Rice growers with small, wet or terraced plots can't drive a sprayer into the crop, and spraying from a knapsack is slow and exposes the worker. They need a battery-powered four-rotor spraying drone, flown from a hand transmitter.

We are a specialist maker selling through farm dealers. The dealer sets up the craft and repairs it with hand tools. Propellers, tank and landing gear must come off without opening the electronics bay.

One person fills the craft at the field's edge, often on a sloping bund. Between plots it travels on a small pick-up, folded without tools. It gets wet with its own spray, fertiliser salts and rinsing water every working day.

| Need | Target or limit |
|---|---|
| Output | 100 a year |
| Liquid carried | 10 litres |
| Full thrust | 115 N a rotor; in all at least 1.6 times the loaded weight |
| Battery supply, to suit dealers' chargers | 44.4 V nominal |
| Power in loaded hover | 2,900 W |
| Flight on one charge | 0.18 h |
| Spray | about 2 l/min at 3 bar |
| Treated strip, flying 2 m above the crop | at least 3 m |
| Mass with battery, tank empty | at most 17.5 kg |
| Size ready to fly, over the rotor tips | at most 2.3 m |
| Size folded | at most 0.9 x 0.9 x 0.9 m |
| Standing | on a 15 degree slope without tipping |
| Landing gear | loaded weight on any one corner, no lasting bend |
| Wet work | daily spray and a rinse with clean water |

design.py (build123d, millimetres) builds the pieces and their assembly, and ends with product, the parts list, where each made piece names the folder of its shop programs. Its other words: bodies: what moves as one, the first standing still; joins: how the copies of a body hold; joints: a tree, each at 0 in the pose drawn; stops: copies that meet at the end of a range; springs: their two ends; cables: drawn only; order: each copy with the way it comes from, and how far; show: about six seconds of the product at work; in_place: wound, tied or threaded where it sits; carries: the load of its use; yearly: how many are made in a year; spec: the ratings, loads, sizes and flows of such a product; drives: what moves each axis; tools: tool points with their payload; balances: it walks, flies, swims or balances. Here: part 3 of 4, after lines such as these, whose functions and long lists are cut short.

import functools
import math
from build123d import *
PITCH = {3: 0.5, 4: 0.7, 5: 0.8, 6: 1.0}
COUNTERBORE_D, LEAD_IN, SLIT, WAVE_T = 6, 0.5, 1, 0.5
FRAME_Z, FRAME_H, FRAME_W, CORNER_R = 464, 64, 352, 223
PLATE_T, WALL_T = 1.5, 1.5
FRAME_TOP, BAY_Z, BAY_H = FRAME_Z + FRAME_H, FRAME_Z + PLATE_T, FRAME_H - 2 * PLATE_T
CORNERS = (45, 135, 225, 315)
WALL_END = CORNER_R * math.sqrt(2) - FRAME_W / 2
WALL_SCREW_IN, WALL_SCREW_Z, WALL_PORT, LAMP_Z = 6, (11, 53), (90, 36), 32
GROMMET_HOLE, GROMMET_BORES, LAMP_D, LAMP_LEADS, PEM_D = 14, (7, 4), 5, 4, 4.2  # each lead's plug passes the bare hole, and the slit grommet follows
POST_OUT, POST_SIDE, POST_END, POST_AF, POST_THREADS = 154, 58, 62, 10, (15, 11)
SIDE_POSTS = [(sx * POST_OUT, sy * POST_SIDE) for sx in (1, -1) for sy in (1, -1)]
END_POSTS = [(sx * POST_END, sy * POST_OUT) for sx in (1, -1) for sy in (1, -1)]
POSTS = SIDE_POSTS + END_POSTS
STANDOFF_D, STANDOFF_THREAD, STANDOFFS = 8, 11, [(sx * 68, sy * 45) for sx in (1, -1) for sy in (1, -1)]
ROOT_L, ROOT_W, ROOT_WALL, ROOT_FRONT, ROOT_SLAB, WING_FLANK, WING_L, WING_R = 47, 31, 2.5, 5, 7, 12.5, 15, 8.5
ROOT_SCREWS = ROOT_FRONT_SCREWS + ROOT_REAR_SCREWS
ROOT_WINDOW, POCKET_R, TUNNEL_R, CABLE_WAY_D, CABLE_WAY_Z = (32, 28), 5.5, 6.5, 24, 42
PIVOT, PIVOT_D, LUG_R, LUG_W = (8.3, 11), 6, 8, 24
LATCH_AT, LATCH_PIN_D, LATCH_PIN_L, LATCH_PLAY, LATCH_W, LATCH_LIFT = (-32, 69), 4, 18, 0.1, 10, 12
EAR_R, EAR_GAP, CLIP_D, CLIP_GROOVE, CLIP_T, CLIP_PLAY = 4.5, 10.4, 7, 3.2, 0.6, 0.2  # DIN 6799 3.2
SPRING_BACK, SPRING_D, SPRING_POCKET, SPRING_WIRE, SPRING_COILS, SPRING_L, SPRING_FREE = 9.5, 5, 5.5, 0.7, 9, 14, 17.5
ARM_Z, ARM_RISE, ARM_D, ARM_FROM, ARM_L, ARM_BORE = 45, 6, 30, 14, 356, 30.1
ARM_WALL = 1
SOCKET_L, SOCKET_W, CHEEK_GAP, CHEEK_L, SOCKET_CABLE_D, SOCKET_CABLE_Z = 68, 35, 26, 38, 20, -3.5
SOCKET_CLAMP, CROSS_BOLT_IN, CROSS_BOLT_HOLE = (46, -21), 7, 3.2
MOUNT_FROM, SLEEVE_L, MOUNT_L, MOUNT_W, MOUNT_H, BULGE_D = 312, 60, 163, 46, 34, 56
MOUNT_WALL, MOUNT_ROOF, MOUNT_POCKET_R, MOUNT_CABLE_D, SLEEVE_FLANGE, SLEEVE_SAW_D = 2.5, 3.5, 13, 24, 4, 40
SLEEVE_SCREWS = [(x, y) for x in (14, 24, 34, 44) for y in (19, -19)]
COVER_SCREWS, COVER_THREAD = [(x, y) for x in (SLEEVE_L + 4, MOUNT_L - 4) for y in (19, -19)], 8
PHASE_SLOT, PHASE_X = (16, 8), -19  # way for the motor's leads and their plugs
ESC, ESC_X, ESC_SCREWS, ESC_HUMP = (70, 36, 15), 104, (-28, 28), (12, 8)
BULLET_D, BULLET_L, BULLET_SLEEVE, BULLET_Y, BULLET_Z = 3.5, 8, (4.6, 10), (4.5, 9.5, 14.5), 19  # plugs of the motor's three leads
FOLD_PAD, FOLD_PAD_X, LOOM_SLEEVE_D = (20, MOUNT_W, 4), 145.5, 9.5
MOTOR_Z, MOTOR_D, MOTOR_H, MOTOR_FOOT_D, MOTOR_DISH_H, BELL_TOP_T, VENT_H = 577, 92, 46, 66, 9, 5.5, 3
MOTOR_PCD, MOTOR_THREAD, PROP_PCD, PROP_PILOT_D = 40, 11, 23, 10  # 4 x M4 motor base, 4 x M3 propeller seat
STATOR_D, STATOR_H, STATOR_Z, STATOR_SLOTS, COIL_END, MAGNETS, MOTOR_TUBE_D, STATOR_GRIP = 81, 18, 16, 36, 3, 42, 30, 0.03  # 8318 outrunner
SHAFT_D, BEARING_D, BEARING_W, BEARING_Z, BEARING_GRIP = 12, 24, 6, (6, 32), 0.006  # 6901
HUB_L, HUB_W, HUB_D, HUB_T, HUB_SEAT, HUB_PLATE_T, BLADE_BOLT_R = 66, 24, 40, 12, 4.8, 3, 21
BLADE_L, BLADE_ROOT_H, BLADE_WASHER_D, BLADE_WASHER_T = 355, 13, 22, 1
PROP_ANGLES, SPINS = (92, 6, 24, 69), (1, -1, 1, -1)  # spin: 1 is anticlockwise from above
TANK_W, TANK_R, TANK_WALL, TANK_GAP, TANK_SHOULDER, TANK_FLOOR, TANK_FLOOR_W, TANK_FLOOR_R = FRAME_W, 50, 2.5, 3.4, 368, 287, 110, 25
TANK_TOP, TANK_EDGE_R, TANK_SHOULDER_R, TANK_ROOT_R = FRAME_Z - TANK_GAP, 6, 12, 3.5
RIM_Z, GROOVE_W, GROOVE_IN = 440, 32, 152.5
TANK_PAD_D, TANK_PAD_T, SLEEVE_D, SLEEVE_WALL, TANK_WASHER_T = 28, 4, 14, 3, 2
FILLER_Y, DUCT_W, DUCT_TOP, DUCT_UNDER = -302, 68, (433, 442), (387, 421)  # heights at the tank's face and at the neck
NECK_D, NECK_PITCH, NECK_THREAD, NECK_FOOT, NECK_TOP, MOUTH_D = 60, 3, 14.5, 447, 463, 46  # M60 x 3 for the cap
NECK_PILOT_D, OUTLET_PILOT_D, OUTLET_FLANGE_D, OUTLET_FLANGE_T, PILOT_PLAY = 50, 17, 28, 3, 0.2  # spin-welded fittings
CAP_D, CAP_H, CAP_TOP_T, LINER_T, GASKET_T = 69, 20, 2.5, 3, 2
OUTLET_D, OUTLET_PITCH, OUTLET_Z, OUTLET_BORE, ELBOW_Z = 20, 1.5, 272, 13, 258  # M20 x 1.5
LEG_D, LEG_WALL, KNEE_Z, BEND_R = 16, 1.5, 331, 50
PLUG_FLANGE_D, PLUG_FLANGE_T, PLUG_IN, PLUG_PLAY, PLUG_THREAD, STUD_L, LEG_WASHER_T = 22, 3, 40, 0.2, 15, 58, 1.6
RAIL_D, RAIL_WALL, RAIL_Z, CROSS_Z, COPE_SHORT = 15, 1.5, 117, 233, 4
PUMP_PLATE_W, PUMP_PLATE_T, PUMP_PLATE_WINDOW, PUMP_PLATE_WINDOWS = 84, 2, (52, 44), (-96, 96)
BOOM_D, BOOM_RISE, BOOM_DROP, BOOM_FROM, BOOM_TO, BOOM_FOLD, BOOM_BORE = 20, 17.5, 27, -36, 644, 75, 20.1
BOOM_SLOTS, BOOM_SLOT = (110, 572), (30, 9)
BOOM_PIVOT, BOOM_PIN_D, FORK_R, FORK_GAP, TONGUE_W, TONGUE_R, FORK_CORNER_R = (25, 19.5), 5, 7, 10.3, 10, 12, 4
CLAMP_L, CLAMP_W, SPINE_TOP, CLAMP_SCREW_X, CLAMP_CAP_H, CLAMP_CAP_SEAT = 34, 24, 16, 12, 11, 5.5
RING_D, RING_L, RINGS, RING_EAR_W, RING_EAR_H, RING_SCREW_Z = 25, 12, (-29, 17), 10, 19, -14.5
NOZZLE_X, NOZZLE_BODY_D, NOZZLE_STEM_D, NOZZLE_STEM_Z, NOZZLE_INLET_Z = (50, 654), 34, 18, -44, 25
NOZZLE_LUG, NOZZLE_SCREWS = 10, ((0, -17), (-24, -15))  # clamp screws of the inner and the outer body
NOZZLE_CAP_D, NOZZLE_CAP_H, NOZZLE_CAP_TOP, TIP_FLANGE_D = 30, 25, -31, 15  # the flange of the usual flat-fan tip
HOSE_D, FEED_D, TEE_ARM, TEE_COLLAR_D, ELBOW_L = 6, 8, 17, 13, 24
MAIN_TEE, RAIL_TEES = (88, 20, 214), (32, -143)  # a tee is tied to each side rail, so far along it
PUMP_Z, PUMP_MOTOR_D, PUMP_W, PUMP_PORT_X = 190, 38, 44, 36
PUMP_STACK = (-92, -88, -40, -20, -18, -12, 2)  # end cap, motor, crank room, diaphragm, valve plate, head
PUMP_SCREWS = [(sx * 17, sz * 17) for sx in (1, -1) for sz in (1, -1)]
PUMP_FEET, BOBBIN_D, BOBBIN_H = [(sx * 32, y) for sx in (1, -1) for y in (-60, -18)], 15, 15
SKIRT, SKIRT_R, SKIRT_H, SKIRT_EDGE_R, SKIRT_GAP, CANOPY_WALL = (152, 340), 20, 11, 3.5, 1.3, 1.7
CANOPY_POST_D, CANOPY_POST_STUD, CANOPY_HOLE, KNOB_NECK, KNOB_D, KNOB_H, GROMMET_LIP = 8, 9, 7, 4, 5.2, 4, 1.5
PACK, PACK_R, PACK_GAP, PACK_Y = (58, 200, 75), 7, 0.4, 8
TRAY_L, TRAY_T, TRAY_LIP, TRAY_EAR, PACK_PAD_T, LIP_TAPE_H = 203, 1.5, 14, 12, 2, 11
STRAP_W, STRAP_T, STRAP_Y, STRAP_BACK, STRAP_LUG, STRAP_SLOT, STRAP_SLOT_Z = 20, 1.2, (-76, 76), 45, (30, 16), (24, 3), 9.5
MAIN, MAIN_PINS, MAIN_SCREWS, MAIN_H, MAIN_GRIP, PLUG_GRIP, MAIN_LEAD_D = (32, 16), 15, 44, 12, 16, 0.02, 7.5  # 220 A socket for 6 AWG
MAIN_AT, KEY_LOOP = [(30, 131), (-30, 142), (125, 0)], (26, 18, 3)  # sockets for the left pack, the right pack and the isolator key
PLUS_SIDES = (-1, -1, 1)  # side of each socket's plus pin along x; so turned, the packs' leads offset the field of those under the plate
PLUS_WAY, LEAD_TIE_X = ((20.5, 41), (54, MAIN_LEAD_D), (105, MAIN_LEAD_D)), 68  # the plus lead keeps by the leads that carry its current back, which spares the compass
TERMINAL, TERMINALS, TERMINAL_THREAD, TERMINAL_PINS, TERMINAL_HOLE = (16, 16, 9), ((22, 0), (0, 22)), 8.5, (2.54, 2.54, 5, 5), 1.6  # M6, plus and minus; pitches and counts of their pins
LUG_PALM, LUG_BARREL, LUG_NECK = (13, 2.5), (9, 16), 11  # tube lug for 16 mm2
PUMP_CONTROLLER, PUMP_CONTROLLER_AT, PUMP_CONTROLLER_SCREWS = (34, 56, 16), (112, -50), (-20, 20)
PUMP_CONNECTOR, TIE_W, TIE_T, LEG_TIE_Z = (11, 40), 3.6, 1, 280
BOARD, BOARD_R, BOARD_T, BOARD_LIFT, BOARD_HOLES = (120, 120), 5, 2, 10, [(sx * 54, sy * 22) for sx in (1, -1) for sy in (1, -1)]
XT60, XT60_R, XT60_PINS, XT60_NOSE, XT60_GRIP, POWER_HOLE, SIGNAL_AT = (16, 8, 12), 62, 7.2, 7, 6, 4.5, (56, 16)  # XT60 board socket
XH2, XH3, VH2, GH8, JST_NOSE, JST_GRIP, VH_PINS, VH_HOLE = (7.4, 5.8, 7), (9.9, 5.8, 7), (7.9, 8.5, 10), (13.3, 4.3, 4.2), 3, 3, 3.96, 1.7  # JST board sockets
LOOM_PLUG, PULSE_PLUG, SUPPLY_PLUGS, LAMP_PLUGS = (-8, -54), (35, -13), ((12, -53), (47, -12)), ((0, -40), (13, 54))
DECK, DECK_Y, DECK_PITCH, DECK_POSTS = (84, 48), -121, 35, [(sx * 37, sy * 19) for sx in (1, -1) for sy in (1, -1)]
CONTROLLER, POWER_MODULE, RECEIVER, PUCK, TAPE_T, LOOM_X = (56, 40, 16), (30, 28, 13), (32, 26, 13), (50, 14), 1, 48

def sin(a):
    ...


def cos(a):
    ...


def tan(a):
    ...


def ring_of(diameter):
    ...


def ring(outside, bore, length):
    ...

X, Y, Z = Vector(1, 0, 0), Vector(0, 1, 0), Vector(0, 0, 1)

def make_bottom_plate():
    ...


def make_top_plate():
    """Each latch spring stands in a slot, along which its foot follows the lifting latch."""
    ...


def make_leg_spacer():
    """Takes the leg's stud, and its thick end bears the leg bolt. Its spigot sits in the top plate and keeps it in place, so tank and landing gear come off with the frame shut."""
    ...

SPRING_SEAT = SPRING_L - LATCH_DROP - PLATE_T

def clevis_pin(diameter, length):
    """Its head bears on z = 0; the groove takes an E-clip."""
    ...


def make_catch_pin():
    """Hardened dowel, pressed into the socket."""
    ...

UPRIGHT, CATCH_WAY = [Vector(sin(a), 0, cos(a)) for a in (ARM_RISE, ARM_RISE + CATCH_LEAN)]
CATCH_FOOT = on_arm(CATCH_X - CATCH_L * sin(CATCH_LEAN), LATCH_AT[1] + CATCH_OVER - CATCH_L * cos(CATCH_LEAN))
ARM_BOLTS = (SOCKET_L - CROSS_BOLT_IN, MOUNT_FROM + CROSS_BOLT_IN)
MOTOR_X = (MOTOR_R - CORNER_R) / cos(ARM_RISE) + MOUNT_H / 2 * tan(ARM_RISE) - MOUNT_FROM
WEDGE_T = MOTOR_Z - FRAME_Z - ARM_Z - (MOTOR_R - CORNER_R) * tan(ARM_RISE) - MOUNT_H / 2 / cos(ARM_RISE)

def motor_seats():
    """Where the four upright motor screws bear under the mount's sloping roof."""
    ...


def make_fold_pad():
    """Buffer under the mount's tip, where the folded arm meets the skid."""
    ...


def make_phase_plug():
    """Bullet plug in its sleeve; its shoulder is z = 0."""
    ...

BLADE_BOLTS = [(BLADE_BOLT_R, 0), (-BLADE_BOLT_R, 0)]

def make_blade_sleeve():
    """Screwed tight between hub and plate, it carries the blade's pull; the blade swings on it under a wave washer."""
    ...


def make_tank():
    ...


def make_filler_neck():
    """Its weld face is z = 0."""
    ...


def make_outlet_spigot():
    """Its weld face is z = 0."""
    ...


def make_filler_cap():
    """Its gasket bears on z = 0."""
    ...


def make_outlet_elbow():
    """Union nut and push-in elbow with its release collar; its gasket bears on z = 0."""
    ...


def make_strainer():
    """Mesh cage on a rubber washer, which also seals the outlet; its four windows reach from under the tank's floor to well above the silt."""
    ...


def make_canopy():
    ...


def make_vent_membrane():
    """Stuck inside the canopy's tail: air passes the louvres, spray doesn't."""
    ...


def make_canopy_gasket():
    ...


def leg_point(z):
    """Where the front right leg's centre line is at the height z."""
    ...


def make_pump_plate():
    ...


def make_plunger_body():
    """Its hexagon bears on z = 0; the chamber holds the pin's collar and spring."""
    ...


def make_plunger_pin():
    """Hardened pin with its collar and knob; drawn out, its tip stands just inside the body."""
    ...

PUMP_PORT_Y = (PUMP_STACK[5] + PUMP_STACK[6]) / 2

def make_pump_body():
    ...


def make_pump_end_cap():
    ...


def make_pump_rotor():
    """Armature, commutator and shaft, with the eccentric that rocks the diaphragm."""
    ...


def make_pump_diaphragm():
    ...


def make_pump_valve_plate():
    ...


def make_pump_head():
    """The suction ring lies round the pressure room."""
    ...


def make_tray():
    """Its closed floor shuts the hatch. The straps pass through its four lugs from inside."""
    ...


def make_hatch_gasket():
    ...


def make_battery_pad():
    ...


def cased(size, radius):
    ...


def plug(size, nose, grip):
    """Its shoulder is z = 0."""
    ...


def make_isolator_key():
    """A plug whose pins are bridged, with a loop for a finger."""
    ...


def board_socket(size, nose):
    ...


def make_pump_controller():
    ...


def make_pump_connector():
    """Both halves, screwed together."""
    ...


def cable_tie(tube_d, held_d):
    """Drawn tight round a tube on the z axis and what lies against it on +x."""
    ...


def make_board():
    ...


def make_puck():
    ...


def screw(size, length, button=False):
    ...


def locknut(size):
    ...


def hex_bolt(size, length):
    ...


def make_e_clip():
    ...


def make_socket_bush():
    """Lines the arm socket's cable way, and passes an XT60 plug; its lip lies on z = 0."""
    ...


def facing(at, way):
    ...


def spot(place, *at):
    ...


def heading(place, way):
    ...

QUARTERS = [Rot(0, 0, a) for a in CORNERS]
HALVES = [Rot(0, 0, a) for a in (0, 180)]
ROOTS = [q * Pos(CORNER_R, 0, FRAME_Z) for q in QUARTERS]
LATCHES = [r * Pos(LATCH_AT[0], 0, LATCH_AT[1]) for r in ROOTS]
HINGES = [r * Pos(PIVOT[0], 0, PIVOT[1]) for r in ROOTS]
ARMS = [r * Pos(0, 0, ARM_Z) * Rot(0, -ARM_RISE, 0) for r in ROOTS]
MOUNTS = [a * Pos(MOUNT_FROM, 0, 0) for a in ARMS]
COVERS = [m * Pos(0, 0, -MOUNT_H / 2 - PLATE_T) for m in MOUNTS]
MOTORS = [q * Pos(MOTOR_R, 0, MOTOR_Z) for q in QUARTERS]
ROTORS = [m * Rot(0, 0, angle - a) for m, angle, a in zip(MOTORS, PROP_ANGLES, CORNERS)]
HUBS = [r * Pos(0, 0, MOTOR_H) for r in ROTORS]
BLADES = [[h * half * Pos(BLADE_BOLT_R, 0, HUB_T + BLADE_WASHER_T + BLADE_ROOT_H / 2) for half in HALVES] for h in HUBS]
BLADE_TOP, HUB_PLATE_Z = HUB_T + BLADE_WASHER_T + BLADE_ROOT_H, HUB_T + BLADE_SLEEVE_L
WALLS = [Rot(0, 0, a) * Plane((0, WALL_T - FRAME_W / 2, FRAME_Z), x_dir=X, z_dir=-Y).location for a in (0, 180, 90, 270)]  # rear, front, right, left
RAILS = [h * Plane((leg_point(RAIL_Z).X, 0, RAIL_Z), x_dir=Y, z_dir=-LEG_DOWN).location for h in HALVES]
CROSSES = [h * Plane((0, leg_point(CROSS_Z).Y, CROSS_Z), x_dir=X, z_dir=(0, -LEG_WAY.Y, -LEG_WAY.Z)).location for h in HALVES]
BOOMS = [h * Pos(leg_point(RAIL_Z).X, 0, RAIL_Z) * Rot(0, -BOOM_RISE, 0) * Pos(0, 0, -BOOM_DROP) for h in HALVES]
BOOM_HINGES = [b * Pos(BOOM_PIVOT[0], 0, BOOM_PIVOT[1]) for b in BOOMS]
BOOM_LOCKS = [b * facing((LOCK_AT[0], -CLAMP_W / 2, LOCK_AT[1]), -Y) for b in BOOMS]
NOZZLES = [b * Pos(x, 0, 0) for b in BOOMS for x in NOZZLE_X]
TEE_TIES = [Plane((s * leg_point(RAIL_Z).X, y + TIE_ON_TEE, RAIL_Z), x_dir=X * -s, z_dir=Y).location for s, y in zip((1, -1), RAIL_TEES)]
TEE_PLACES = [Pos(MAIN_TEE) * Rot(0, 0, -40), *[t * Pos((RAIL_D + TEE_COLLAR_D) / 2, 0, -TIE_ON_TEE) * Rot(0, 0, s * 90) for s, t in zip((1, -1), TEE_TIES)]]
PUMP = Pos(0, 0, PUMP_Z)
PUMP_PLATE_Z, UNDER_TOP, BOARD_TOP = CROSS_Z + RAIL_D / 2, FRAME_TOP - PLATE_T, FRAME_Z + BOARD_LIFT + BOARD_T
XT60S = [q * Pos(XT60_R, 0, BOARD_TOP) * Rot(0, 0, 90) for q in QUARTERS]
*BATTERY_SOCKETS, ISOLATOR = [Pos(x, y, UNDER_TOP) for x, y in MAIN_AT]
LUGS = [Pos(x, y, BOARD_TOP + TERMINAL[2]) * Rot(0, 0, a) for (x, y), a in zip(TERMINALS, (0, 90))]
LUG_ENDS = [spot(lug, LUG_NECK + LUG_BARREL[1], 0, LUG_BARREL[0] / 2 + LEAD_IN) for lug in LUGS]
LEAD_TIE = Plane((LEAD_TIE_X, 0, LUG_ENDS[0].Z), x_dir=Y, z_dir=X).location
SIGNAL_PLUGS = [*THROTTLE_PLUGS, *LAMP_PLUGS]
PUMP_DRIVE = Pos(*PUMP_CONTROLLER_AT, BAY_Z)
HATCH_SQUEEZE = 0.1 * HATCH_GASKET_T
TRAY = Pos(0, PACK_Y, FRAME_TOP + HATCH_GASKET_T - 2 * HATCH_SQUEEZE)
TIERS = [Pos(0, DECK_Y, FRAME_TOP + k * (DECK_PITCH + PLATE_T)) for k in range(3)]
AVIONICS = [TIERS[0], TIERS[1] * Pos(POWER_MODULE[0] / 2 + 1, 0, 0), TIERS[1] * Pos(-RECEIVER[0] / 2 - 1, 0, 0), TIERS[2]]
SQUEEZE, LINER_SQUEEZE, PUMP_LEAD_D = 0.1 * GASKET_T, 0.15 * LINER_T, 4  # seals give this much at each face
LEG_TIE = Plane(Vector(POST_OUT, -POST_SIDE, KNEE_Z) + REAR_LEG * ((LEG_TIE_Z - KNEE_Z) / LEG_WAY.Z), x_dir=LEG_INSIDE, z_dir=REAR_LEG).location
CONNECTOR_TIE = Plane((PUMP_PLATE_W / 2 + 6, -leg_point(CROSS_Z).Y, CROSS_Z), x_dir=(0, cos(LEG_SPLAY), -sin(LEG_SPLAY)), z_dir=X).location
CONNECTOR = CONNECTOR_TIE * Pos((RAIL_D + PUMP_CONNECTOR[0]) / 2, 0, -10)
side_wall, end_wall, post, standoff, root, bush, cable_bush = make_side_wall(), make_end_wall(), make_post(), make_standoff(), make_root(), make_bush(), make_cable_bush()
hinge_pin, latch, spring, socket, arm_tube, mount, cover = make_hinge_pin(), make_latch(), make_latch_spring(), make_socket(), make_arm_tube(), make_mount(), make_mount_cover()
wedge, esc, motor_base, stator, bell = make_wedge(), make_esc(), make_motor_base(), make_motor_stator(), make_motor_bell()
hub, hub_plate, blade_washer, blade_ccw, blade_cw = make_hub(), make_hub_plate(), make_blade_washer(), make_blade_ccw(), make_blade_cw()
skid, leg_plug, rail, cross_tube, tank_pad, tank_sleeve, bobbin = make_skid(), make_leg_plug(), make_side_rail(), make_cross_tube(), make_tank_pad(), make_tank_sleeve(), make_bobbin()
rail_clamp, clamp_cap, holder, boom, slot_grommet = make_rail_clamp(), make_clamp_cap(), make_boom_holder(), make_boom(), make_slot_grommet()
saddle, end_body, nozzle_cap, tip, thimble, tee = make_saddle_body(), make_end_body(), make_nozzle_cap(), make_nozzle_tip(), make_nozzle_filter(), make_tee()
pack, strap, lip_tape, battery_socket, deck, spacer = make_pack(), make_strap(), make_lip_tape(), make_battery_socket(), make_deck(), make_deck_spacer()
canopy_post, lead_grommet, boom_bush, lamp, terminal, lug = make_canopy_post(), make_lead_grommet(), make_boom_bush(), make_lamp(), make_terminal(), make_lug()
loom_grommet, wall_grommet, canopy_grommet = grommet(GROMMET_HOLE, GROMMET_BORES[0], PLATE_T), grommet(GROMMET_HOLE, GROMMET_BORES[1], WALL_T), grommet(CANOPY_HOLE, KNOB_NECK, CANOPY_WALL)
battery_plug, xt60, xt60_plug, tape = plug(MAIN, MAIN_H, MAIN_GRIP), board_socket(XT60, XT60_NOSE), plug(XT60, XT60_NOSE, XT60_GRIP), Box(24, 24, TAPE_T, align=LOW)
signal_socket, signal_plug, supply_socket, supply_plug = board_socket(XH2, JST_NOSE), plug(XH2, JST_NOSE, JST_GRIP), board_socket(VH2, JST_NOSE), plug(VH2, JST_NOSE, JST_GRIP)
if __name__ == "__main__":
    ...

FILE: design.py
    outer_ring, inner_ring, shaft_washer, tank_washer = ring(BEARING_D, 16.4, BEARING_W), ring(15.8, SHAFT_D, BEARING_W), ring(15, 5.3, 1.2), ring(22, 6.6, TANK_WASHER_T)
    pin_washer, board_pillar, leg_washer, tee_tie = ring(10, 5.3, 1), ring(PEM_D, 3, BOARD_LIFT), ring(18, 6.4, LEG_WASHER_T), cable_tie(RAIL_D, TEE_COLLAR_D)
    latch_pin, boom_pin, e_clip, catch_pin = clevis_pin(LATCH_PIN_D, LATCH_PIN_L), clevis_pin(BOOM_PIN_D, CLAMP_W), make_e_clip(), make_catch_pin()
    socket_bush, leg_spacer, plunger_body, plunger_pin = make_socket_bush(), make_leg_spacer(), make_plunger_body(), make_plunger_pin()
    blade_sleeve, blade_spring, fold_pad, phase_plug = make_blade_sleeve(), ring(16, 8.4, WAVE_T), make_fold_pad(), make_phase_plug()
    assembly = Compound(children=[
        Pos(0, 0, FRAME_Z) * make_bottom_plate(),  # Bottom plate-1
        Pos(0, 0, UNDER_TOP) * make_top_plate(),  # Top plate-1
        *[w * end_wall for w in WALLS[:2]],  # End wall
        *[w * side_wall for w in WALLS[2:]],  # Side wall

        *[w * Pos(s * (WALL_END - WALL_SCREW_IN), z, WALL_T) * screw(3, 8, True) for w in WALLS for s in (1, -1) for z in WALL_SCREW_Z],  # Wall screw
        *[w * Pos(0, LAMP_Z, -1) * lamp for w in WALLS[:2]],  # Status lamp
        *[Pos(s * LOOM_X, DECK_Y, UNDER_TOP) * loom_grommet for s in (1, -1)],  # Grommet
        *[w * Pos(-WALL_PORT[0], WALL_PORT[1], 0) * wall_grommet for w in WALLS[2:]],  # Wall grommet
        *[Pos(x, y, BAY_Z) * post for x, y in END_POSTS],  # Post
        *[Pos(x, y, BAY_Z) * leg_spacer for x, y in SIDE_POSTS],  # Leg spacer
        *[Pos(x, y, BAY_Z) * standoff for x, y in STANDOFFS],  # Standoff
        *[facing((x, y, FRAME_Z), -Z) * screw(4, 10, True) for x, y in STANDOFFS],  # Standoff screw
        *[r * root for r in ROOTS],  # Hinge root
        *[r * facing((x, y, 0), -Z) * screw(4, 10, True) for r in ROOTS for x, y in ROOT_SCREWS],  # Lower root screw
        *[r * Pos(x, y, FRAME_H) * screw(4, 10, True) for r in ROOTS for x, y in ROOT_SCREWS],  # Upper root screw
        *[r * facing((-ROOT_FRONT, 0, CABLE_WAY_Z), X) * cable_bush for r in ROOTS],  # Cable bush
        *[h * facing(Y * (s * LUG_W / 2), Y * s) * bush for h in HINGES for s in (1, -1)],  # Hinge bush
        *[h * facing(Y * (-SOCKET_W / 2), -Y) * hinge_pin for h in HINGES],  # Hinge pin
        *[h * facing(Y * (SOCKET_W / 2), Y) * pin_washer for h in HINGES],  # Hinge washer
        *[h * facing(Y * (SOCKET_W / 2 + 1), Y) * locknut(5) for h in HINGES],  # Hinge nut
        *[p * latch for p in LATCHES],  # Latch
        *[p * facing(Y * (-LATCH_PIN_L / 2), Y) * latch_pin for p in LATCHES],  # Latch pin
        *[p * Plane(Y * (LATCH_PIN_L / 2 + CLIP_PLAY), x_dir=-Z, z_dir=Y).location * e_clip for p in LATCHES],  # Latch clip
        *[p * Pos(-SPRING_BACK, 0, SPRING_SEAT - SPRING_L) * spring for p in LATCHES],  # Latch spring
        *[a * socket for a in ARMS],  # Arm socket
        *[a * facing((CATCH_FOOT[0], 0, CATCH_FOOT[1]), CATCH_WAY) * catch_pin for a in ARMS],  # Catch pin
        *[a * facing((ARM_FROM, 0, SOCKET_CABLE_Z), -X) * socket_bush for a in ARMS],  # Socket bush
        *[a * facing((SOCKET_CLAMP[0], SOCKET_W / 2, SOCKET_CLAMP[1]), Y) * screw(4, 35, True) for a in ARMS],  # Socket screw
        *[a * facing((ARM_BOLTS[0], SOCKET_W / 2, 0), Y) * screw(3, 40) for a in ARMS],  # Socket bolt
        *[a * facing((ARM_BOLTS[0], -SOCKET_W / 2, 0), -Y) * locknut(3) for a in ARMS],  # Socket nut
        *[a * arm_tube for a in ARMS],  # Arm tube
        *[m * mount for m in MOUNTS],  # Motor mount
        *[m * Pos(x, y, SLEEVE_FLANGE) * screw(3, 10) for m in MOUNTS for x, y in SLEEVE_SCREWS],  # Sleeve screw
        *[m * facing((CROSS_BOLT_IN, MOUNT_W / 2, 0), Y) * screw(3, 55) for m in MOUNTS],  # Mount bolt
        *[m * facing((CROSS_BOLT_IN, -MOUNT_W / 2, 0), -Y) * locknut(3) for m in MOUNTS],  # Mount nut
        *[c * cover for c in COVERS],  # Mount cover
        *[c * facing((x, y, 0), -Z) * screw(3, 8, True) for c in COVERS for x, y in COVER_SCREWS],  # Cover screw
        *[c * Pos(ESC_X, 0, PLATE_T) * esc for c in COVERS],  # Speed controller
        *[c * facing((ESC_X + x, 0, 0), -Z) * screw(3, 6, True) for c in COVERS for x in ESC_SCREWS],  # Controller screw
        *[c * facing((ESC_X - ESC[0] / 2 + ESC_HUMP[0], y, PLATE_T + BULLET_Z), X) * phase_plug for c in COVERS for y in BULLET_Y],  # Phase plug
        *[c * Pos(FOLD_PAD_X, 0, -FOLD_PAD[2]) * fold_pad for c in COVERS],  # Fold pad
        *[m * wedge for m in MOTORS],  # Motor wedge
        *[m * Pos(PHASE_X, 0, 0) * lead_grommet for m in MOTORS],  # Lead grommet
        *[m * facing(seat, -UPRIGHT) * screw(4, 16) for m in MOUNTS for seat in motor_seats()],  # Motor screw
        *[m * motor_base for m in MOTORS],  # Motor base
        *[m * stator for m in MOTORS],  # Motor stator
        *[m * Pos(0, 0, z) * outer_ring for m in MOTORS for z in BEARING_Z],  # Bearing outer ring
        *[r * Pos(0, 0, z) * inner_ring for r in ROTORS for z in BEARING_Z],  # Bearing inner ring
        *[r * bell for r in ROTORS],  # Motor bell
        *[r * facing(Z * BEARING_Z[0], -Z) * shaft_washer for r in ROTORS],  # Shaft washer
        *[r * facing(Z * (BEARING_Z[0] - 1.2), -Z) * screw(5, 10, True) for r in ROTORS],  # Shaft screw
        *[h * hub for h in HUBS],  # Hub
        *[h * Pos(x, y, HUB_SEAT) * screw(3, 10) for h in HUBS for x, y in ring_of(PROP_PCD)],  # Hub screw
        *[h * Pos(x, y, z) * blade_washer for h in HUBS for z in (HUB_T, BLADE_TOP) for x, y in BLADE_BOLTS],  # Blade washer
        *[h * Pos(x, y, HUB_T) * blade_sleeve for h in HUBS for x, y in BLADE_BOLTS],  # Blade sleeve
        *[h * Pos(x, y, BLADE_TOP + BLADE_WASHER_T) * blade_spring for h in HUBS for x, y in BLADE_BOLTS],  # Blade spring
        *[b * blade_ccw for pair in BLADES[0::2] for b in pair],  # Blade CCW
        *[b * blade_cw for pair in BLADES[1::2] for b in pair],  # Blade CW
        *[h * Pos(0, 0, HUB_PLATE_Z) * hub_plate for h in HUBS],  # Hub plate
        *[h * Pos(x, y, HUB_PLATE_Z + HUB_PLATE_T) * screw(5, 30, True) for h in HUBS for x, y in BLADE_BOLTS],  # Blade screw
        *[h * skid for h in HALVES],  # Skid
        *[r * rail for r in RAILS],  # Side rail
        *[c * cross_tube for c in CROSSES],  # Cross tube
        Pos(0, 0, PUMP_PLATE_Z) * make_pump_plate(),  # Pump plate-1
        *[Pos(x, y, RIM_Z) * leg_plug for x, y in SIDE_POSTS],  # Leg plug
        *[Pos(x, y, FRAME_TOP) * leg_washer for x, y in SIDE_POSTS],  # Leg washer
        *[Pos(x, y, FRAME_TOP + LEG_WASHER_T) * hex_bolt(6, 20) for x, y in SIDE_POSTS],  # Leg bolt
        Location() * make_tank(),  # Tank-1
        Pos(0, FILLER_Y, NECK_FOOT) * make_filler_neck(),  # Filler neck-1
        Pos(0, 0, TANK_FLOOR) * make_outlet_spigot(),  # Outlet spigot-1
        *[Pos(x, y, (FRAME_Z + TANK_TOP - TANK_PAD_T) / 2) * tank_pad for x, y in POSTS],  # Tank pad
        *[Pos(x, y, RIM_Z) * tank_sleeve for x, y in END_POSTS],  # Tank sleeve
        *[facing((x, y, RIM_Z), -Z) * tank_washer for x, y in END_POSTS],  # Tank washer
        *[facing((x, y, RIM_Z - TANK_WASHER_T), -Z) * screw(6, 40) for x, y in END_POSTS],  # Tank bolt
        Pos(0, FILLER_Y, NECK_TOP - LINER_SQUEEZE) * ring(NECK_D - 1, MOUTH_D - 1, LINER_T),  # Cap gasket-1
        Pos(0, FILLER_Y, NECK_TOP + LINER_T - 2 * LINER_SQUEEZE) * make_filler_cap(),  # Filler cap-1
        Pos(0, 0, OUTLET_Z - GASKET_T + SQUEEZE) * make_strainer(),  # Strainer-1
        Pos(0, 0, OUTLET_Z - GASKET_T + 2 * SQUEEZE) * make_outlet_elbow(),  # Outlet elbow-1
        PUMP * make_pump_body(),  # Pump body-1
        PUMP * make_pump_end_cap(),  # Pump end cap-1
        PUMP * make_pump_rotor(),  # Pump rotor-1
        PUMP * make_pump_diaphragm(),  # Pump diaphragm-1
        PUMP * make_pump_valve_plate(),  # Pump valve plate-1
        PUMP * make_pump_head(),  # Pump head-1
        *[PUMP * facing((x, PUMP_STACK[6], z), Y) * screw(3, 30) for x, z in PUMP_SCREWS],  # Pump head screw
        *[Pos(x, y, PUMP_PLATE_Z - BOBBIN_H) * bobbin for x, y in PUMP_FEET],  # Pump mount
        *[Pos(x, y, PUMP_PLATE_Z + PUMP_PLATE_T) * screw(4, 8, True) for x, y in PUMP_FEET],  # Pump screw
        CONNECTOR * make_pump_connector(),  # Pump connector-1
        CONNECTOR_TIE * cable_tie(RAIL_D, PUMP_CONNECTOR[0]),  # Connector tie-1
        LEG_TIE * cable_tie(LEG_D, PUMP_LEAD_D),  # Leg tie-1
        *[t * tee for t in TEE_PLACES],  # Tee
        *[t * tee_tie for t in TEE_TIES],  # Tee tie
        *[b * rail_clamp for b in BOOMS],  # Rail clamp
        *[b * Pos(0, 0, BOOM_DROP + SLIT / 2) * clamp_cap for b in BOOMS],  # Clamp cap
        *[b * Pos(s * CLAMP_SCREW_X, 0, BOOM_DROP + SLIT / 2 + CLAMP_CAP_SEAT) * screw(3, 16) for b in BOOMS for s in (1, -1)],  # Clamp screw
        *[h * facing(Y * (CLAMP_W / 2), -Y) * boom_pin for h in BOOM_HINGES],  # Boom pivot
        *[h * Plane(Y * (-CLAMP_W / 2 - CLIP_PLAY), x_dir=Z, z_dir=-Y).location * e_clip for h in BOOM_HINGES],  # Boom clip
        *[p * plunger_body for p in BOOM_LOCKS],  # Plunger body
        *[p * plunger_pin for p in BOOM_LOCKS],  # Plunger pin
        *[b * holder for b in BOOMS],  # Boom holder
        *[b * facing((x, RING_EAR_W / 2 - LEAD_IN, RING_SCREW_Z), Y) * screw(3, 10) for b in BOOMS for x in RINGS],  # Ring screw
        *[b * boom for b in BOOMS],  # Boom
        *[b * facing(X * BOOM_FROM, X) * boom_bush for b in BOOMS],  # Boom bush
        *[b * Pos(x, 0, 0) * slot_grommet for b in BOOMS for x in BOOM_SLOTS],  # Slot grommet
        *[n * saddle for n in NOZZLES[0::2]],  # Inner nozzle body
        *[n * end_body for n in NOZZLES[1::2]],  # Outer nozzle body
        *[n * Pos(*at, NOZZLE_LUG / 2) * screw(3, 10) for n, at in zip(NOZZLES, 2 * NOZZLE_SCREWS)],  # Nozzle screw
        *[n * Pos(0, 0, NOZZLE_STEM_Z - GASKET_T + SQUEEZE) * thimble for n in NOZZLES],  # Nozzle filter
        *[n * Pos(0, 0, NOZZLE_STEM_Z - GASKET_T + 2 * SQUEEZE) * tip for n in NOZZLES],  # Nozzle tip
        *[n * nozzle_cap for n in NOZZLES[0::2]],  # Yellow nozzle cap
        *[n * nozzle_cap for n in NOZZLES[1::2]],  # Green nozzle cap
        *[Pos(x, y, FRAME_Z) * board_pillar for x, y in BOARD_HOLES],  # Board pillar
        Pos(0, 0, BOARD_TOP - BOARD_T) * make_board(),  # Distribution board-1
        *[Pos(x, y, BOARD_TOP) * screw(3, 8, True) for x, y in BOARD_HOLES],  # Board screw
        *[p * xt60 for p in XT60S],  # Arm power socket
        *[p * Pos(0, 0, XT60[2]) * xt60_plug for p in XT60S],  # Arm power plug
        *[Pos(*at, BOARD_TOP) * signal_socket for at in SIGNAL_PLUGS],  # Signal socket
        *[Pos(*at, BOARD_TOP + XH2[2]) * signal_plug for at in SIGNAL_PLUGS],  # Signal plug
        *[Pos(*at, BOARD_TOP) * supply_socket for at in SUPPLY_PLUGS],  # Supply socket
        *[Pos(*at, BOARD_TOP + VH2[2]) * supply_plug for at in SUPPLY_PLUGS],  # Supply plug
        Pos(*PULSE_PLUG, BOARD_TOP) * board_socket(XH3, JST_NOSE),  # Pulse socket-1
        Pos(*PULSE_PLUG, BOARD_TOP + XH3[2]) * plug(XH3, JST_NOSE, JST_GRIP),  # Pulse plug-1
        Pos(*LOOM_PLUG, BOARD_TOP) * board_socket(GH8, JST_NOSE),  # Loom socket-1
        Pos(*LOOM_PLUG, BOARD_TOP + GH8[2]) * plug(GH8, JST_NOSE, JST_GRIP),  # Loom plug-1
        *[Pos(*at, BOARD_TOP) * terminal for at in TERMINALS],  # Main terminal
        *[p * lug for p in LUGS],  # Main lug
        *[p * Pos(0, 0, LUG_PALM[1]) * screw(6, 10) for p in LUGS],  # Terminal screw
        PUMP_DRIVE * make_pump_controller(),  # Pump controller-1
        *[PUMP_DRIVE * facing((0, y, -PLATE_T), -Z) * screw(3, 6, True) for y in PUMP_CONTROLLER_SCREWS],  # Pump controller screw
        *[p * battery_socket for p in BATTERY_SOCKETS],  # Battery socket
        ISOLATOR * battery_socket,  # Isolator socket-1
        LEAD_TIE * cable_tie(MAIN_LEAD_D, MAIN_LEAD_D),  # Lead tie-1
        *[p * Pos(s * MAIN_SCREWS / 2, 0, PLATE_T) * screw(3, 6, True) for p in (*BATTERY_SOCKETS, ISOLATOR) for s in (1, -1)],  # Battery socket screw
        *[p * Pos(0, 0, MAIN_H) * battery_plug for p in BATTERY_SOCKETS],  # Battery plug
        ISOLATOR * Pos(0, 0, MAIN_H) * make_isolator_key(),  # Isolator key-1
        Pos(0, PACK_Y, FRAME_TOP - HATCH_SQUEEZE) * make_hatch_gasket(),  # Hatch gasket-1
        TRAY * make_tray(),  # Battery tray-1
        *[TRAY * Pos(x, y - PACK_Y, TRAY_T) * screw(4, 10, True) for x, y in STANDOFFS],  # Tray screw
        TRAY * Pos(0, 0, TRAY_T) * make_battery_pad(),  # Battery pad-1
        *[TRAY * h * Pos(0, TRAY_L / 2, TRAY_LIP - LIP_TAPE_H / 2) * Rot(90, 0, 0) * lip_tape for h in HALVES],  # Lip tape
        *[TRAY * Pos(s * (PACK[0] + PACK_GAP) / 2, 0, TRAY_T + PACK_PAD_T) * pack for s in (-1, 1)],  # Battery pack
        *[TRAY * Pos(0, y, 0) * strap for y in STRAP_Y],  # Battery strap
        *[t * Pos(x, y, 0) * spacer for t in TIERS[:2] for x, y in DECK_POSTS],  # Deck spacer
        *[TIERS[0] * facing((x, y, -PLATE_T), -Z) * locknut(3) for x, y in DECK_POSTS],  # Deck nut
        *[t * Pos(0, 0, -PLATE_T) * deck for t in TIERS[1:]],  # Deck
        *[TIERS[2] * Pos(x, y, 0) * screw(3, 6, True) for x, y in DECK_POSTS],  # Deck screw
        *[p * tape for p in AVIONICS],  # Tape pad
        AVIONICS[0] * Pos(0, 0, TAPE_T) * cased(CONTROLLER, 4),  # Flight controller-1
        AVIONICS[1] * Pos(0, 0, TAPE_T) * cased(POWER_MODULE, 2),  # Power module-1
        AVIONICS[2] * Pos(0, 0, TAPE_T) * cased(RECEIVER, 2),  # Radio receiver-1
        AVIONICS[3] * Pos(0, 0, TAPE_T) * make_puck(),  # Satellite receiver-1
        *[Pos(x, y, FRAME_TOP) * canopy_post for x, y in END_POSTS],  # Canopy post
        Pos(0, 0, FRAME_TOP) * make_canopy_gasket(),  # Canopy gasket-1
        Pos(0, 0, FRAME_TOP) * make_canopy(),  # Canopy-1
        Pos(0, 0, FRAME_TOP) * make_vent_membrane(),  # Vent membrane-1
        *[Pos(x, y, FRAME_TOP + SKIRT_H - CANOPY_WALL) * canopy_grommet for x, y in END_POSTS],  # Canopy grommet
    ])


# Product


def each(name, count, k=0):
    """The names of count copies; with k, those of the k-th limb."""
    return [f"{name}-{k * count + n + 1}" for n in range(count)]


def of(k, *names):
    """The k-th limb's copies, from names and (name, copies a limb)."""
    return [copy for n in names for copy in (each(n, 1, k) if isinstance(n, str) else each(*n, k))]


def blades(k):
    return each("Blade CCW" if SPINS[k] > 0 else "Blade CW", 2, k // 2)


def made(name, material, finish, **more):
    return {name: {"folder": name.lower().replace(" ", "_"), "material": material, "finish": finish, **more}}


def bought(name, what, finish, material, grams, **more):
    return {name: {"bought": what, "finish": finish, "material": material, "grams": grams, **more}}


def standard(what, *names, finish="stainless steel"):
    return {name: {"bought": what, "finish": finish} for name in names}


def stainless(what, *names, finish="stainless steel"):
    """Grade A4, for a craft that is wet with fertiliser salts."""
    return {name: {"bought": what, "finish": finish, "material": "stainless steel 316"} for name in names}


def thread(size, at, to, male=False, pitch=None):
    return {"male": male, "d": size, "pitch": pitch or PITCH[size], "from": list(at), "to": list(to)}


def put(copies, way=Z, travel=40, place=Location()):
    return {"put": [copies] if isinstance(copies, str) else copies, "from": heading(place, way), "travel": travel}


def group(name, first, *steps):
    return {"group": name, "steps": [{"put": [first] if isinstance(first, str) else first}, *steps]}


def run(body, radius, *corners, place=Location()):
    """A cable's way on one body: straight from corner to corner, rounded by the radius."""
    points = [spot(place, *c) for c in corners]
    way = [[body, points[0], (points[1] - points[0]).normalized()]]
    for a, b, c in zip(points, points[1:], points[2:]):
        into, out = (b - a).normalized(), (c - b).normalized()
        half = into.get_angle(out) / 2
        way += [[body, b - into * (radius * tan(half)), into]] if (b - way[-1][1]).length - radius * tan(half) > 1 else []
        way += [[body, b + (out - into).normalized() * (radius / cos(half) - radius), (into + out).normalized()]] if half > 25 else []
        way += [[body, b + out * (radius * tan(half)), out]]
    return [*way[:len(way) - ((points[-1] - way[-1][1]).length < 1)], [body, points[-1], (points[-1] - points[-2]).normalized()]]


def cable(diameter, finish, *runs):
    return {"d": diameter, "finish": finish, "through": [point for way in runs for point in way]}


def on_plug(at, size):
    return (*at, BOARD_TOP + size[2] + JST_GRIP)


def arm_cables(k):
    """Supply pair and throttle lead, with a slack bow in the frame. From there they share a stiff braided sleeve, which slides in the root at each fold and lies on the tube's floor."""
    side, arm, level, esc_end = -SPINS[k], f"arm {k + 1}", FRAME_Z + CABLE_WAY_Z - 3, MOUNT_FROM + ESC_X - ESC[0] / 2
    mouth, floor = CORNER_R - ROOT_FRONT, LOOM_SLEEVE_D / 2 + 0.2 + ARM_WALL - ARM_D / 2

    def in_arm(y, up, end):
        return run(arm, 3 * LOOM_SLEEVE_D, (ARM_FROM + 6, y, up - 7), (ARM_FROM + 14, y, up - 7), (ARM_BOLTS[0] - 12, y, up + floor), (ARM_BOLTS[1] + 12, y, up + floor), (ARM_L, y, up - 6.5), (end, y, up - 6.5), place=ARMS[k])

    leads = [cable(LOOM_SLEEVE_D, "black fabric", run("frame", 0, (CORNER_R - ROOT_L - 6, 0, level - 0.8), (mouth, 0, level - 0.8), place=QUARTERS[k]), in_arm(0, 0, esc_end))]
    for s, colour in ((-1, "black rubber"), (1, "red rubber")):
        t, pin, inner, outer = s * 2.1, s * XT60_PINS / 2, 108 - side * s * 2.1, 152 + side * s * 2.1
        bow = run("frame", 14, (XT60_R, pin, BOARD_TOP + XT60[2] + XT60_GRIP), (XT60_R, pin, level + 6), (inner, t, level + 3), (inner, side * 48 + t, level), (outer, side * 48 + t, level),
                  (outer, t, level), (mouth, t, level), place=QUARTERS[k])
        leads.append(cable(4, colour, bow, in_arm(t, 0.8, esc_end)))
    start, low = (SIGNAL_AT[0], -side * SIGNAL_AT[1]), level - 3
    bow = run("frame", 10, on_plug(start, XH2), (*start, low), (108, 0, low), (108, side * 48, low), (152, side * 48, low), (152, 0, low), (mouth, 0, low), place=QUARTERS[k])
    return [*leads, cable(2, "white rubber", bow, in_arm(0, -2.2, esc_end))]


def phase_leads(k):
    """The motor's three leads lie in a loop on the speed controller, so the cover can be lowered to reach their plugs."""
    z, leads = BULLET_Z - MOUNT_H / 2, []
    under, plugs = MOTOR_X + PHASE_X / cos(ARM_RISE) - (MOUNT_H / 2 - z) * tan(ARM_RISE), ESC_X - ESC[0] / 2 + ESC_HUMP[0] + BULLET_SLEEVE[1]
    for y, lane, socket in zip((4, 0, -4), (10.8, 14.4, 18), BULLET_Y):
        end, foot = MOUNT_L - 24 + lane, Vector(under, y, z)
        leads.append(cable(3.5, "black rubber", run(f"arm {k + 1}", 10.6, foot + UPRIGHT * (MOUNT_H / 2 + WEDGE_T + STATOR_Z), foot, (under + 26, -lane, z), (end, -lane, z), (end, lane, z), (under + 24, lane, z),
                                                    (under + 2, socket, z), (plugs, socket, z), place=MOUNTS[k])))
    return leads

def main_leads():
    """Each pack's pair crosses to the far socket, which gives a hand room to pull the plug. Under the plate: the link between the packs, minus to the board, plus through the isolator."""
    bend, pack_end, plug_z, socket_z = 3 * MAIN_LEAD_D + 0.2, PACK_Y + PACK[1] / 2, UNDER_TOP + MAIN_H + MAIN_GRIP, UNDER_TOP - MAIN_H
    minus, plus = [[(x + s * side * MAIN_PINS / 2, y) for (x, y), side in zip(MAIN_AT, PLUS_SIDES)] for s in (-1, 1)]
    level, leads = LUG_ENDS[0].Z, []
    for pins, colour in ((minus, "black rubber"), (plus, "red rubber")):
        for (x, y), (middle, _) in zip(pins[:2], MAIN_AT):
            z, far = plug_z + bend + (MAIN_LEAD_D + 1) * (abs(x) > abs(middle)), math.copysign(PACK[0] - 10, -middle)
            leads.append(cable(MAIN_LEAD_D, colour, run("frame", bend, (x, y, plug_z), (x, y, z), (far, y, z), (far, pack_end, z))))
    for way, z in (((plus[1], minus[0]), level - MAIN_LEAD_D), ((plus[0], *PLUS_WAY, plus[2]), level)):
        leads.append(cable(MAIN_LEAD_D, "red rubber", run("frame", bend, (*way[0], socket_z), *[(*at, z) for at in way], (*way[-1], socket_z))))
    return [*leads, cable(MAIN_LEAD_D, "red rubber", run("frame", bend, (*minus[2], socket_z), (*minus[2], level), LUG_ENDS[0])),
            cable(MAIN_LEAD_D, "black rubber", run("frame", bend, (*minus[1], socket_z), (*minus[1], level), LUG_ENDS[1] + Y * 30, LUG_ENDS[1]))]


def frame_cables():
    low, mid, top = (tier.position.Z + TAPE_T + 7 for tier in TIERS)
    edge, under, y = CONTROLLER[0] / 2, BOARD_TOP + 26, DECK_Y
    leads = [
        cable(3, "red rubber", run("frame", 12, (POWER_MODULE[0] + 1, y, mid), (LOOM_X, y, mid), (LOOM_X, y, under), (*SUPPLY_PLUGS[0], under), on_plug(SUPPLY_PLUGS[0], VH2))),
        cable(3, "black rubber", run("frame", 12, (POWER_MODULE[0] + 1, y + 8, mid), (LOOM_X + 2, y + 8, mid), (LOOM_X + 2, y + 8, low), (edge, y + 8, low))),
        cable(3, "black rubber", run("frame", 12, (-RECEIVER[0] - 1, y + 8, mid), (-LOOM_X - 2, y + 8, mid), (-LOOM_X - 2, y + 8, low), (-edge, y + 8, low))),
        cable(3, "black rubber", run("frame", 12, (PUCK[0] / 2 - 1, y - 7, top - 2), (LOOM_X, y - 7, top - 2), (LOOM_X, y - 7, low), (edge, y - 7, low))),
        cable(3.5, "grey rubber", run("frame", 12, (-edge, y - 1.4, low), (-LOOM_X, y - 1.4, low), (-LOOM_X, y - 1.4, under), (*LOOM_PLUG, under), on_plug(LOOM_PLUG, GH8))),
    ]
    wall_x, port_y, port_z = FRAME_W / 2, WALL_PORT[0], FRAME_Z + WALL_PORT[1]
    leads.append(cable(2.5, "light grey plastic", run("frame", 9, (-RECEIVER[0] - 1, y + 1.9, mid), (-LOOM_X, y + 1.9, mid), (-LOOM_X, y + 1.9, port_z - 8), (-90, -40, port_z - 8), (-110, port_y, port_z - 8),
                                                      (15 - wall_x, port_y, port_z), (-wall_x - 12, port_y, port_z), (-wall_x - 8, port_y + 45, port_z - 14))))  # aerial
    for s, plug_at in zip((-1, 1), LAMP_PLUGS):
        leads.append(cable(2, "black rubber", run("frame", 7, (0, s * (wall_x - WALL_T - LAMP_LEADS), FRAME_Z + LAMP_Z), (0, s * 160, FRAME_Z + LAMP_Z), (0, s * 140, under + 6),
                                                  (*plug_at, under + 6), on_plug(plug_at, XH2))))
    for size, colour, at, socket, along in ((3, "red rubber", SUPPLY_PLUGS[1], VH2, 22), (2, "white rubber", PULSE_PLUG, XH3, 16)):
        inlet, z = spot(PUMP_DRIVE, -12, along, PUMP_CONTROLLER[2]), on_plug(at, socket)[2] + 3 * size + 0.5
        leads.append(cable(size, colour, run("frame", 3 * size + 0.2, on_plug(at, socket), (*at, z), (inlet.X, inlet.Y, z), inlet)))
    beside, half, outlet = (LEG_D + PUMP_LEAD_D) / 2, PUMP_CONNECTOR[1] / 2, spot(PUMP_DRIVE, 8, -PUMP_CONTROLLER[1] / 2, PUMP_CONTROLLER[2] / 2)
    corner, turn = spot(CONNECTOR, 0, 0, leg_point(CROSS_Z).X - CONNECTOR.position.X), spot(CONNECTOR, 0, 0, -half - 34)
    leads.append(cable(PUMP_LEAD_D, "black rubber", run("frame", 13, outlet, outlet - Y * 14, (wall_x - 22, -port_y, port_z), (wall_x + 15, -port_y, port_z), (wall_x + 5, -port_y + 10, RIM_Z),
                                              (wall_x + 2, -POST_SIDE, TANK_SHOULDER + 10), (wall_x - 8, 14 - POST_SIDE, KNEE_Z + 9), spot(LEG_TIE, beside, 0, -25), spot(LEG_TIE, beside, 0, 15), corner, spot(CONNECTOR, 0, 0, half))))
    leads.append(cable(PUMP_LEAD_D, "black rubber", run("frame", 12.4, spot(CONNECTOR, 0, 0, -half), turn, (turn.X, turn.Y, PUMP_Z + 8), (10, turn.Y, PUMP_Z + 8), (10, PUMP_STACK[0], PUMP_Z + 8))))
    return leads


HOSE = "#e6ecd2 plastic"


def hoses():
    """Each boom's two hoses hang in loops from their tee, long enough to follow the boom's mouth through its whole fold."""
    main, right, left = TEE_PLACES
    port, mouth = TEE_ARM - 8, BOOM_FROM + 4
    lines = [
        cable(FEED_D, HOSE, run("frame", 32, (12 - ELBOW_L, 0, ELBOW_Z), (-64, 0, ELBOW_Z), (-134, 0, ELBOW_Z - 10), (-134, PUMP_PORT_Y, PUMP_Z - 20), (-60, PUMP_PORT_Y, PUMP_Z), (10 - PUMP_PORT_X, PUMP_PORT_Y, PUMP_Z))),
        cable(HOSE_D, HOSE, run("frame", 30, (PUMP_PORT_X - 8, PUMP_PORT_Y, PUMP_Z), (120, PUMP_PORT_Y, PUMP_Z), (158, 8, 226), (164, MAIN_TEE[1], 278), (*MAIN_TEE[:2], 278), spot(main, 0, 0, port))),
        cable(HOSE_D, HOSE, run("frame", 24, spot(main, port, 0, 0), spot(main, 36, 0, 0), (156, 14, 188), spot(right, 42, 0, 0), spot(right, port, 0, 0))),
        cable(HOSE_D, HOSE, run("frame", 24, spot(main, -port, 0, 0), spot(main, -50, 0, 0), (-14, 38, MAIN_TEE[2] - 2), (-62, -22, 204), (-138, -112, 172), spot(left, 34, 0, 0), spot(left, port, 0, 0))),
    ]
    feeds = [[(spot(right, 0, 0, port), spot(right, 0, 0, 46), (168, 74, 74), (122, 26, 72), spot(BOOMS[0], -70, 0, 4)),
              (spot(right, -port, 0, 0), spot(right, -58, 0, 0), (124, 41, 56), spot(BOOMS[0], -76, 0, -4))],
             [(spot(left, 0, 0, port), spot(left, 0, 0, 38), (-156, -100, 76), (-124, -40, 58), spot(BOOMS[1], -66, 0, 4)),
              (spot(left, -port, 0, 0), spot(left, -32, 0, 0), (-160, -92, 44), (-130, -32, 36), spot(BOOMS[1], -62, 0, -4))]]
    for k, (inner, outer) in enumerate(feeds):
        boom, inlet = f"boom {k + 1}", NOZZLE_INLET_Z - 7
        lines.append(cable(HOSE_D, HOSE, run("frame", 18.5, *inner, spot(BOOMS[k], mouth, 0, 4))[:-1],
                           run(boom, 22, (mouth, 0, 4), (BOOM_SLOTS[0] - 2, 0, 4), (BOOM_SLOTS[0] + 8, 0, 58), (NOZZLE_X[0], 0, 66), (NOZZLE_X[0], 0, inlet), place=BOOMS[k])))
        lines.append(cable(HOSE_D, HOSE, run("frame", 18.5, *outer, spot(BOOMS[k], mouth, 0, -4))[:-1],
                           run(boom, 20, (mouth, 0, -4), (BOOM_SLOTS[1] - 12, 0, -4), (BOOM_SLOTS[1] + 26, 0, 46), (NOZZLE_X[1], 0, 46), (NOZZLE_X[1], 0, inlet), place=BOOMS[k])))
    return lines


def arm_order(k):
    """One arm is built aside, with its motor, and then pinned to its root."""
    # The bell is pressed in while a tube through the empty lower seat backs the upper inner ring; the lower bearing follows, pressed on both rings at once, with base and bell both backed
    n, arm, hinge, outer, inner = k + 1, ARMS[k], HINGES[k], each("Bearing outer ring", 2, k), each("Bearing inner ring", 2, k)
    motor = group(f"motor {n}", f"Motor base-{n}", put(f"Motor stator-{n}"), put([outer[1], inner[1]]), put(f"Motor bell-{n}", Z, 60), put([outer[0], inner[0]], -Z), put(f"Shaft washer-{n}", -Z), put(f"Shaft screw-{n}", -Z))
    lid = group(f"cover {n}", f"Mount cover-{n}", put(f"Speed controller-{n}", place=arm), put(each("Controller screw", 2, k), -Z, place=arm), put(f"Fold pad-{n}", -Z, place=arm),
                put(each("Phase plug", 3, k), X, place=arm))
    built = group(f"arm {n}", f"Arm socket-{n}", put(f"Catch pin-{n}", CATCH_WAY, place=arm), put(f"Socket bush-{n}", X, 75, arm), put(f"Arm tube-{n}", X, 70, arm), put(f"Socket bolt-{n}", Y, 50, arm), put(f"Socket screw-{n}", Y, 45, arm), put(f"Socket nut-{n}", -Y, 15, arm),
                  put(f"Motor mount-{n}", X, 70, arm), put(f"Mount bolt-{n}", Y, 60, arm), put(f"Mount nut-{n}", -Y, 15, arm), put(each("Sleeve screw", 8, k), place=arm), put(f"Motor wedge-{n}"), put(f"Lead grommet-{n}"),
                  motor, put(f"@motor {n}"), put(each("Motor screw", 4, k), -Z, 60), lid, put(f"@cover {n}", -Z, place=arm), put(each("Cover screw", 4, k), -Z, place=arm))
    return [built, put(f"@arm {n}", X, 40, hinge), put(f"Hinge pin-{n}", -Y, 50, hinge), put(f"Hinge washer-{n}", Y, 15, hinge), put(f"Hinge nut-{n}", Y, 15, hinge),
            put(f"Latch spring-{n}"), put(f"Latch-{n}"), put(f"Latch pin-{n}", -Y, 25, hinge), put(f"Latch clip-{n}", Z, 10)]


def root_order(k):
    n, hinge, bushes = k + 1, HINGES[k], each("Hinge bush", 2, k)
    return [group(f"root {n}", f"Hinge root-{n}", put(bushes[0], Y, 20, hinge), put(bushes[1], -Y, 20, hinge), put(f"Cable bush-{n}", -X, 55, hinge)), put(f"@root {n}"), put(each("Lower root screw", 4, k), -Z)]


def wall_order(k):
    if k > 1:
        return [put(f"Side wall-{k - 1}", place=WALLS[k]), put(each("Wall screw", 4, k), place=WALLS[k])]
    return [group(f"wall {k + 1}", f"End wall-{k + 1}", put(f"Status lamp-{k + 1}", -Z, 15, WALLS[k])), put(f"@wall {k + 1}", place=WALLS[k]), put(each("Wall screw", 4, k), place=WALLS[k])]


def boom_order(k):
    n, boom = k + 1, BOOMS[k]
    built = group(f"boom {n}", f"Boom-{n}", put(f"Inner nozzle body-{n}", -X, 120, boom), put(f"Outer nozzle body-{n}", X, 40, boom), put(each("Nozzle screw", 2, k), Z, 30, boom),
                  put(f"Boom holder-{n}", -X, 90, boom), put(each("Ring screw", 2, k), Y, 25, boom), put(f"Boom bush-{n}", -X, 20, boom),
                  put(each("Slot grommet", 2, k), Z, 15, boom), put(each("Nozzle filter", 2, k), -Z, 30, boom), put(each("Nozzle tip", 2, k), -Z, 20, boom), put(of(k, "Yellow nozzle cap", "Green nozzle cap"), -Z, 30, boom))
    return [put(f"Rail clamp-{n}", -Z, 20, boom), put(f"Clamp cap-{n}", Z, 20, boom), {"put": each("Clamp screw", 2, k), "path": [heading(boom, Z * 25), heading(boom, X * 100)]}, built, put(f"@boom {n}", -Z, 25, boom),
            put(f"Boom pivot-{n}", Y, 40, boom), put(f"Boom clip-{n}", -Z, 10, boom), put(of(k, "Plunger body", "Plunger pin"), -Y, 20, boom)]


def propeller_order(k):
    """A propeller is built and balanced aside, and then screwed to its motor through the hub plate."""
    washers = each("Blade washer", 4, k)
    return [group(f"propeller {k + 1}", f"Hub-{k + 1}", put(each("Blade sleeve", 2, k)), put(washers[:2]), put(blades(k)), put(washers[2:]), put(each("Blade spring", 2, k)),
                  put(f"Hub plate-{k + 1}"), put(each("Blade screw", 2, k))), put(f"@propeller {k + 1}"), put(each("Hub screw", 4, k))]


def hinge(name, on, place, axis, moves=None, **more):
    return {"name": name, "type": "hinge", "on": on, "moves": moves or name, "at": place.position, "axis": heading(place, axis), **more}


def crosswise(k):
    """The turn of rotor k that sets its blades across the arm, clear of the floor when it folds."""
    return (SPINS[k] * (CORNERS[k] + 90 - PROP_ANGLES[k])) % 180


def folded_blades(k, angle):
    """Both blades of a crosswise rotor, swung in toward the frame."""
    first = 1 if sin(PROP_ANGLES[k] + SPINS[k] * crosswise(k) - CORNERS[k]) > 0 else -1
    return {f"blade {k + 1}{end}": s * first * SPINS[k] * angle for end, s in (("a", 1), ("b", -1))}


def for_all(count, **values):
    return {f"{name.replace('_', ' ')} {k + 1}": value for name, value in values.items() for k in range(count)}


ALLOY, HARD_ALLOY, RED, BLACK, BRIGHT, NATURAL = "aluminium 6061-T6", "aluminium 7075-T6", "#d0392b anodised aluminium", "#1c1d1f anodised aluminium", "aluminium", "#ecefdf plastic"
MOTOR_UNIT, PUMP_UNIT = "brushless outrunner motor 8318, 120 rpm/V, 50 V 2200 W, with coated windings and iron and sealed stainless bearings", "diaphragm pump with motor, 12 V 45 W, 3.5 l/min, 4.8 bar, with brass inserts in its foot"
PUMP_PIECES = ["Pump body-1", "Pump end cap-1", "Pump rotor-1", "Pump diaphragm-1", "Pump valve plate-1", "Pump head-1"]
AVIONICS_UNITS = ["Flight controller-1", "Power module-1", "Radio receiver-1", "Satellite receiver-1"]
STEM_THREAD = dict(size=NOZZLE_STEM_D, at=(0, 0, NOZZLE_STEM_Z), to=(0, 0, NOZZLE_CAP_TOP), pitch=1.5)
BOARD_PLUGS = {"Arm power": 4, "Signal": 6, "Supply": 2, "Pulse": 1, "Loom": 1}
BOARD_SOCKETS = [*each("Main terminal", 2), *[copy for name, count in BOARD_PLUGS.items() for copy in each(f"{name} socket", count)]]
PLUNGER_UNIT, BLACK_STAINLESS = "stainless index plunger M6, hardened 4 mm pin, 5 mm stroke, sprung, with rest position", "black stainless steel"
FOLDED_ON = (1, 2, 2, 1)  # the skid that each arm meets
FOUR, TWO = range(4), range(2)

product = {
    "name": "Crop spraying quadcopter, 10 litres",
    "yearly": 100,
    "pieces": {
        **made("Bottom plate", ALLOY, BLACK), **made("Top plate", ALLOY, BLACK), **made("Side wall", ALLOY, BLACK), **made("End wall", ALLOY, BLACK),
        **made("Post", ALLOY, RED, threads=[thread(4, (0, 0, BAY_H), (0, 0, BAY_H - POST_THREADS[1])), thread(6, (0, 0, 0), (0, 0, POST_THREADS[0]))]), **made("Standoff", ALLOY, RED),
        **made("Leg spacer", ALLOY, RED), **made("Blade sleeve", "stainless steel 303", "stainless steel"),
        **made("Hinge root", HARD_ALLOY, RED), **made("Hinge bush", "acetal (POM)", "white plastic"), **made("Hinge pin", "stainless steel 420", "stainless steel"),
        **made("Latch", HARD_ALLOY, RED), **made("Latch spring", "stainless spring steel 301", "stainless steel"),
        **made("Arm socket", ALLOY, RED), **made("Arm tube", HARD_ALLOY, BLACK), **made("Motor mount", ALLOY, RED), **made("Mount cover", ALLOY, RED), **made("Motor wedge", ALLOY, BRIGHT),
        **made("Hub", HARD_ALLOY, BLACK), **made("Hub plate", HARD_ALLOY, BLACK), **made("Blade washer", "acetal (POM)", "black plastic"),
        **made("Skid", ALLOY, "black paint"), **made("Side rail", ALLOY, "black paint"), **made("Cross tube", ALLOY, "black paint"), **made("Pump plate", ALLOY, "black paint"),
        **made("Leg plug", HARD_ALLOY, BLACK), **made("Fold pad", "rubber EPDM", "black rubber"), **made("Hatch gasket", "rubber EPDM", "black rubber"), **made("Canopy gasket", "foam", "black rubber"),
        # Tank and neck are of a UV-stabilised grade
        **made("Tank", "HDPE", NATURAL), **made("Filler neck", "HDPE", NATURAL, threads=[thread(NECK_D, (0, 0, NECK_TOP - NECK_FOOT), (0, 0, NECK_TOP - NECK_FOOT - NECK_THREAD), True, NECK_PITCH)]),
        **made("Outlet spigot", "HDPE", NATURAL, threads=[thread(OUTLET_D, (0, 0, OUTLET_Z - TANK_FLOOR), (0, 0, -OUTLET_FLANGE_T - 1.5 * OUTLET_PITCH), True, OUTLET_PITCH)]),
        **made("Tank pad", "rubber EPDM", "black rubber"), **made("Tank sleeve", ALLOY, BRIGHT),
        **made("Rail clamp", ALLOY, RED), **made("Clamp cap", ALLOY, RED), **made("Boom holder", ALLOY, RED), **made("Boom", ALLOY, BLACK),
        **made("Battery tray", "aluminium 5052-H32", BLACK), **made("Battery pad", "foam", "black rubber"), **made("Deck", ALLOY, BLACK), **made("Distribution board", "FR4", "green plastic"),
        **made("Canopy", "ASA", "#f23a1c plastic"), **made("Canopy post", "stainless steel 303", "stainless steel", threads=[thread(4, (0, 0, -CANOPY_POST_STUD), (0, 0, -PLATE_T), True)]),
        **bought("Motor base", MOTOR_UNIT, BLACK, ALLOY, 70, threads=[thread(4, (x, y, 0), (x, y, MOTOR_THREAD)) for x, y in ring_of(MOTOR_PCD)]),
        **bought("Motor stator", MOTOR_UNIT, "copper", "copper", 310),
        **bought("Motor bell", MOTOR_UNIT, BLACK, "steel", 215,
                 threads=[thread(5, (0, 0, BEARING_Z[0]), (0, 0, BEARING_Z[0] + 12)), *[thread(3, (x, y, MOTOR_H), (x, y, MOTOR_H - BELL_TOP_T)) for x, y in ring_of(PROP_PCD)]]),
        **bought("Speed controller", "potted brushless speed controller 12S 80 A", "dark grey plastic", "PC", 85, threads=[thread(3, (x, 0, 0), (x, 0, 7)) for x in ESC_SCREWS]),
        **bought("Phase plug", "gold bullet plug 3.5 mm 60 A in a sleeve", "black plastic", "brass", 1.2),
        **bought("Pump controller", "potted pump speed controller, 12S (100 V surge) to 0-12 V, limited to 5 A, with servo-pulse input, soft start and dry-run signal", "dark grey plastic", "PC", 48,
                 threads=[thread(3, (0, y, 0), (0, y, 7)) for y in PUMP_CONTROLLER_SCREWS]),
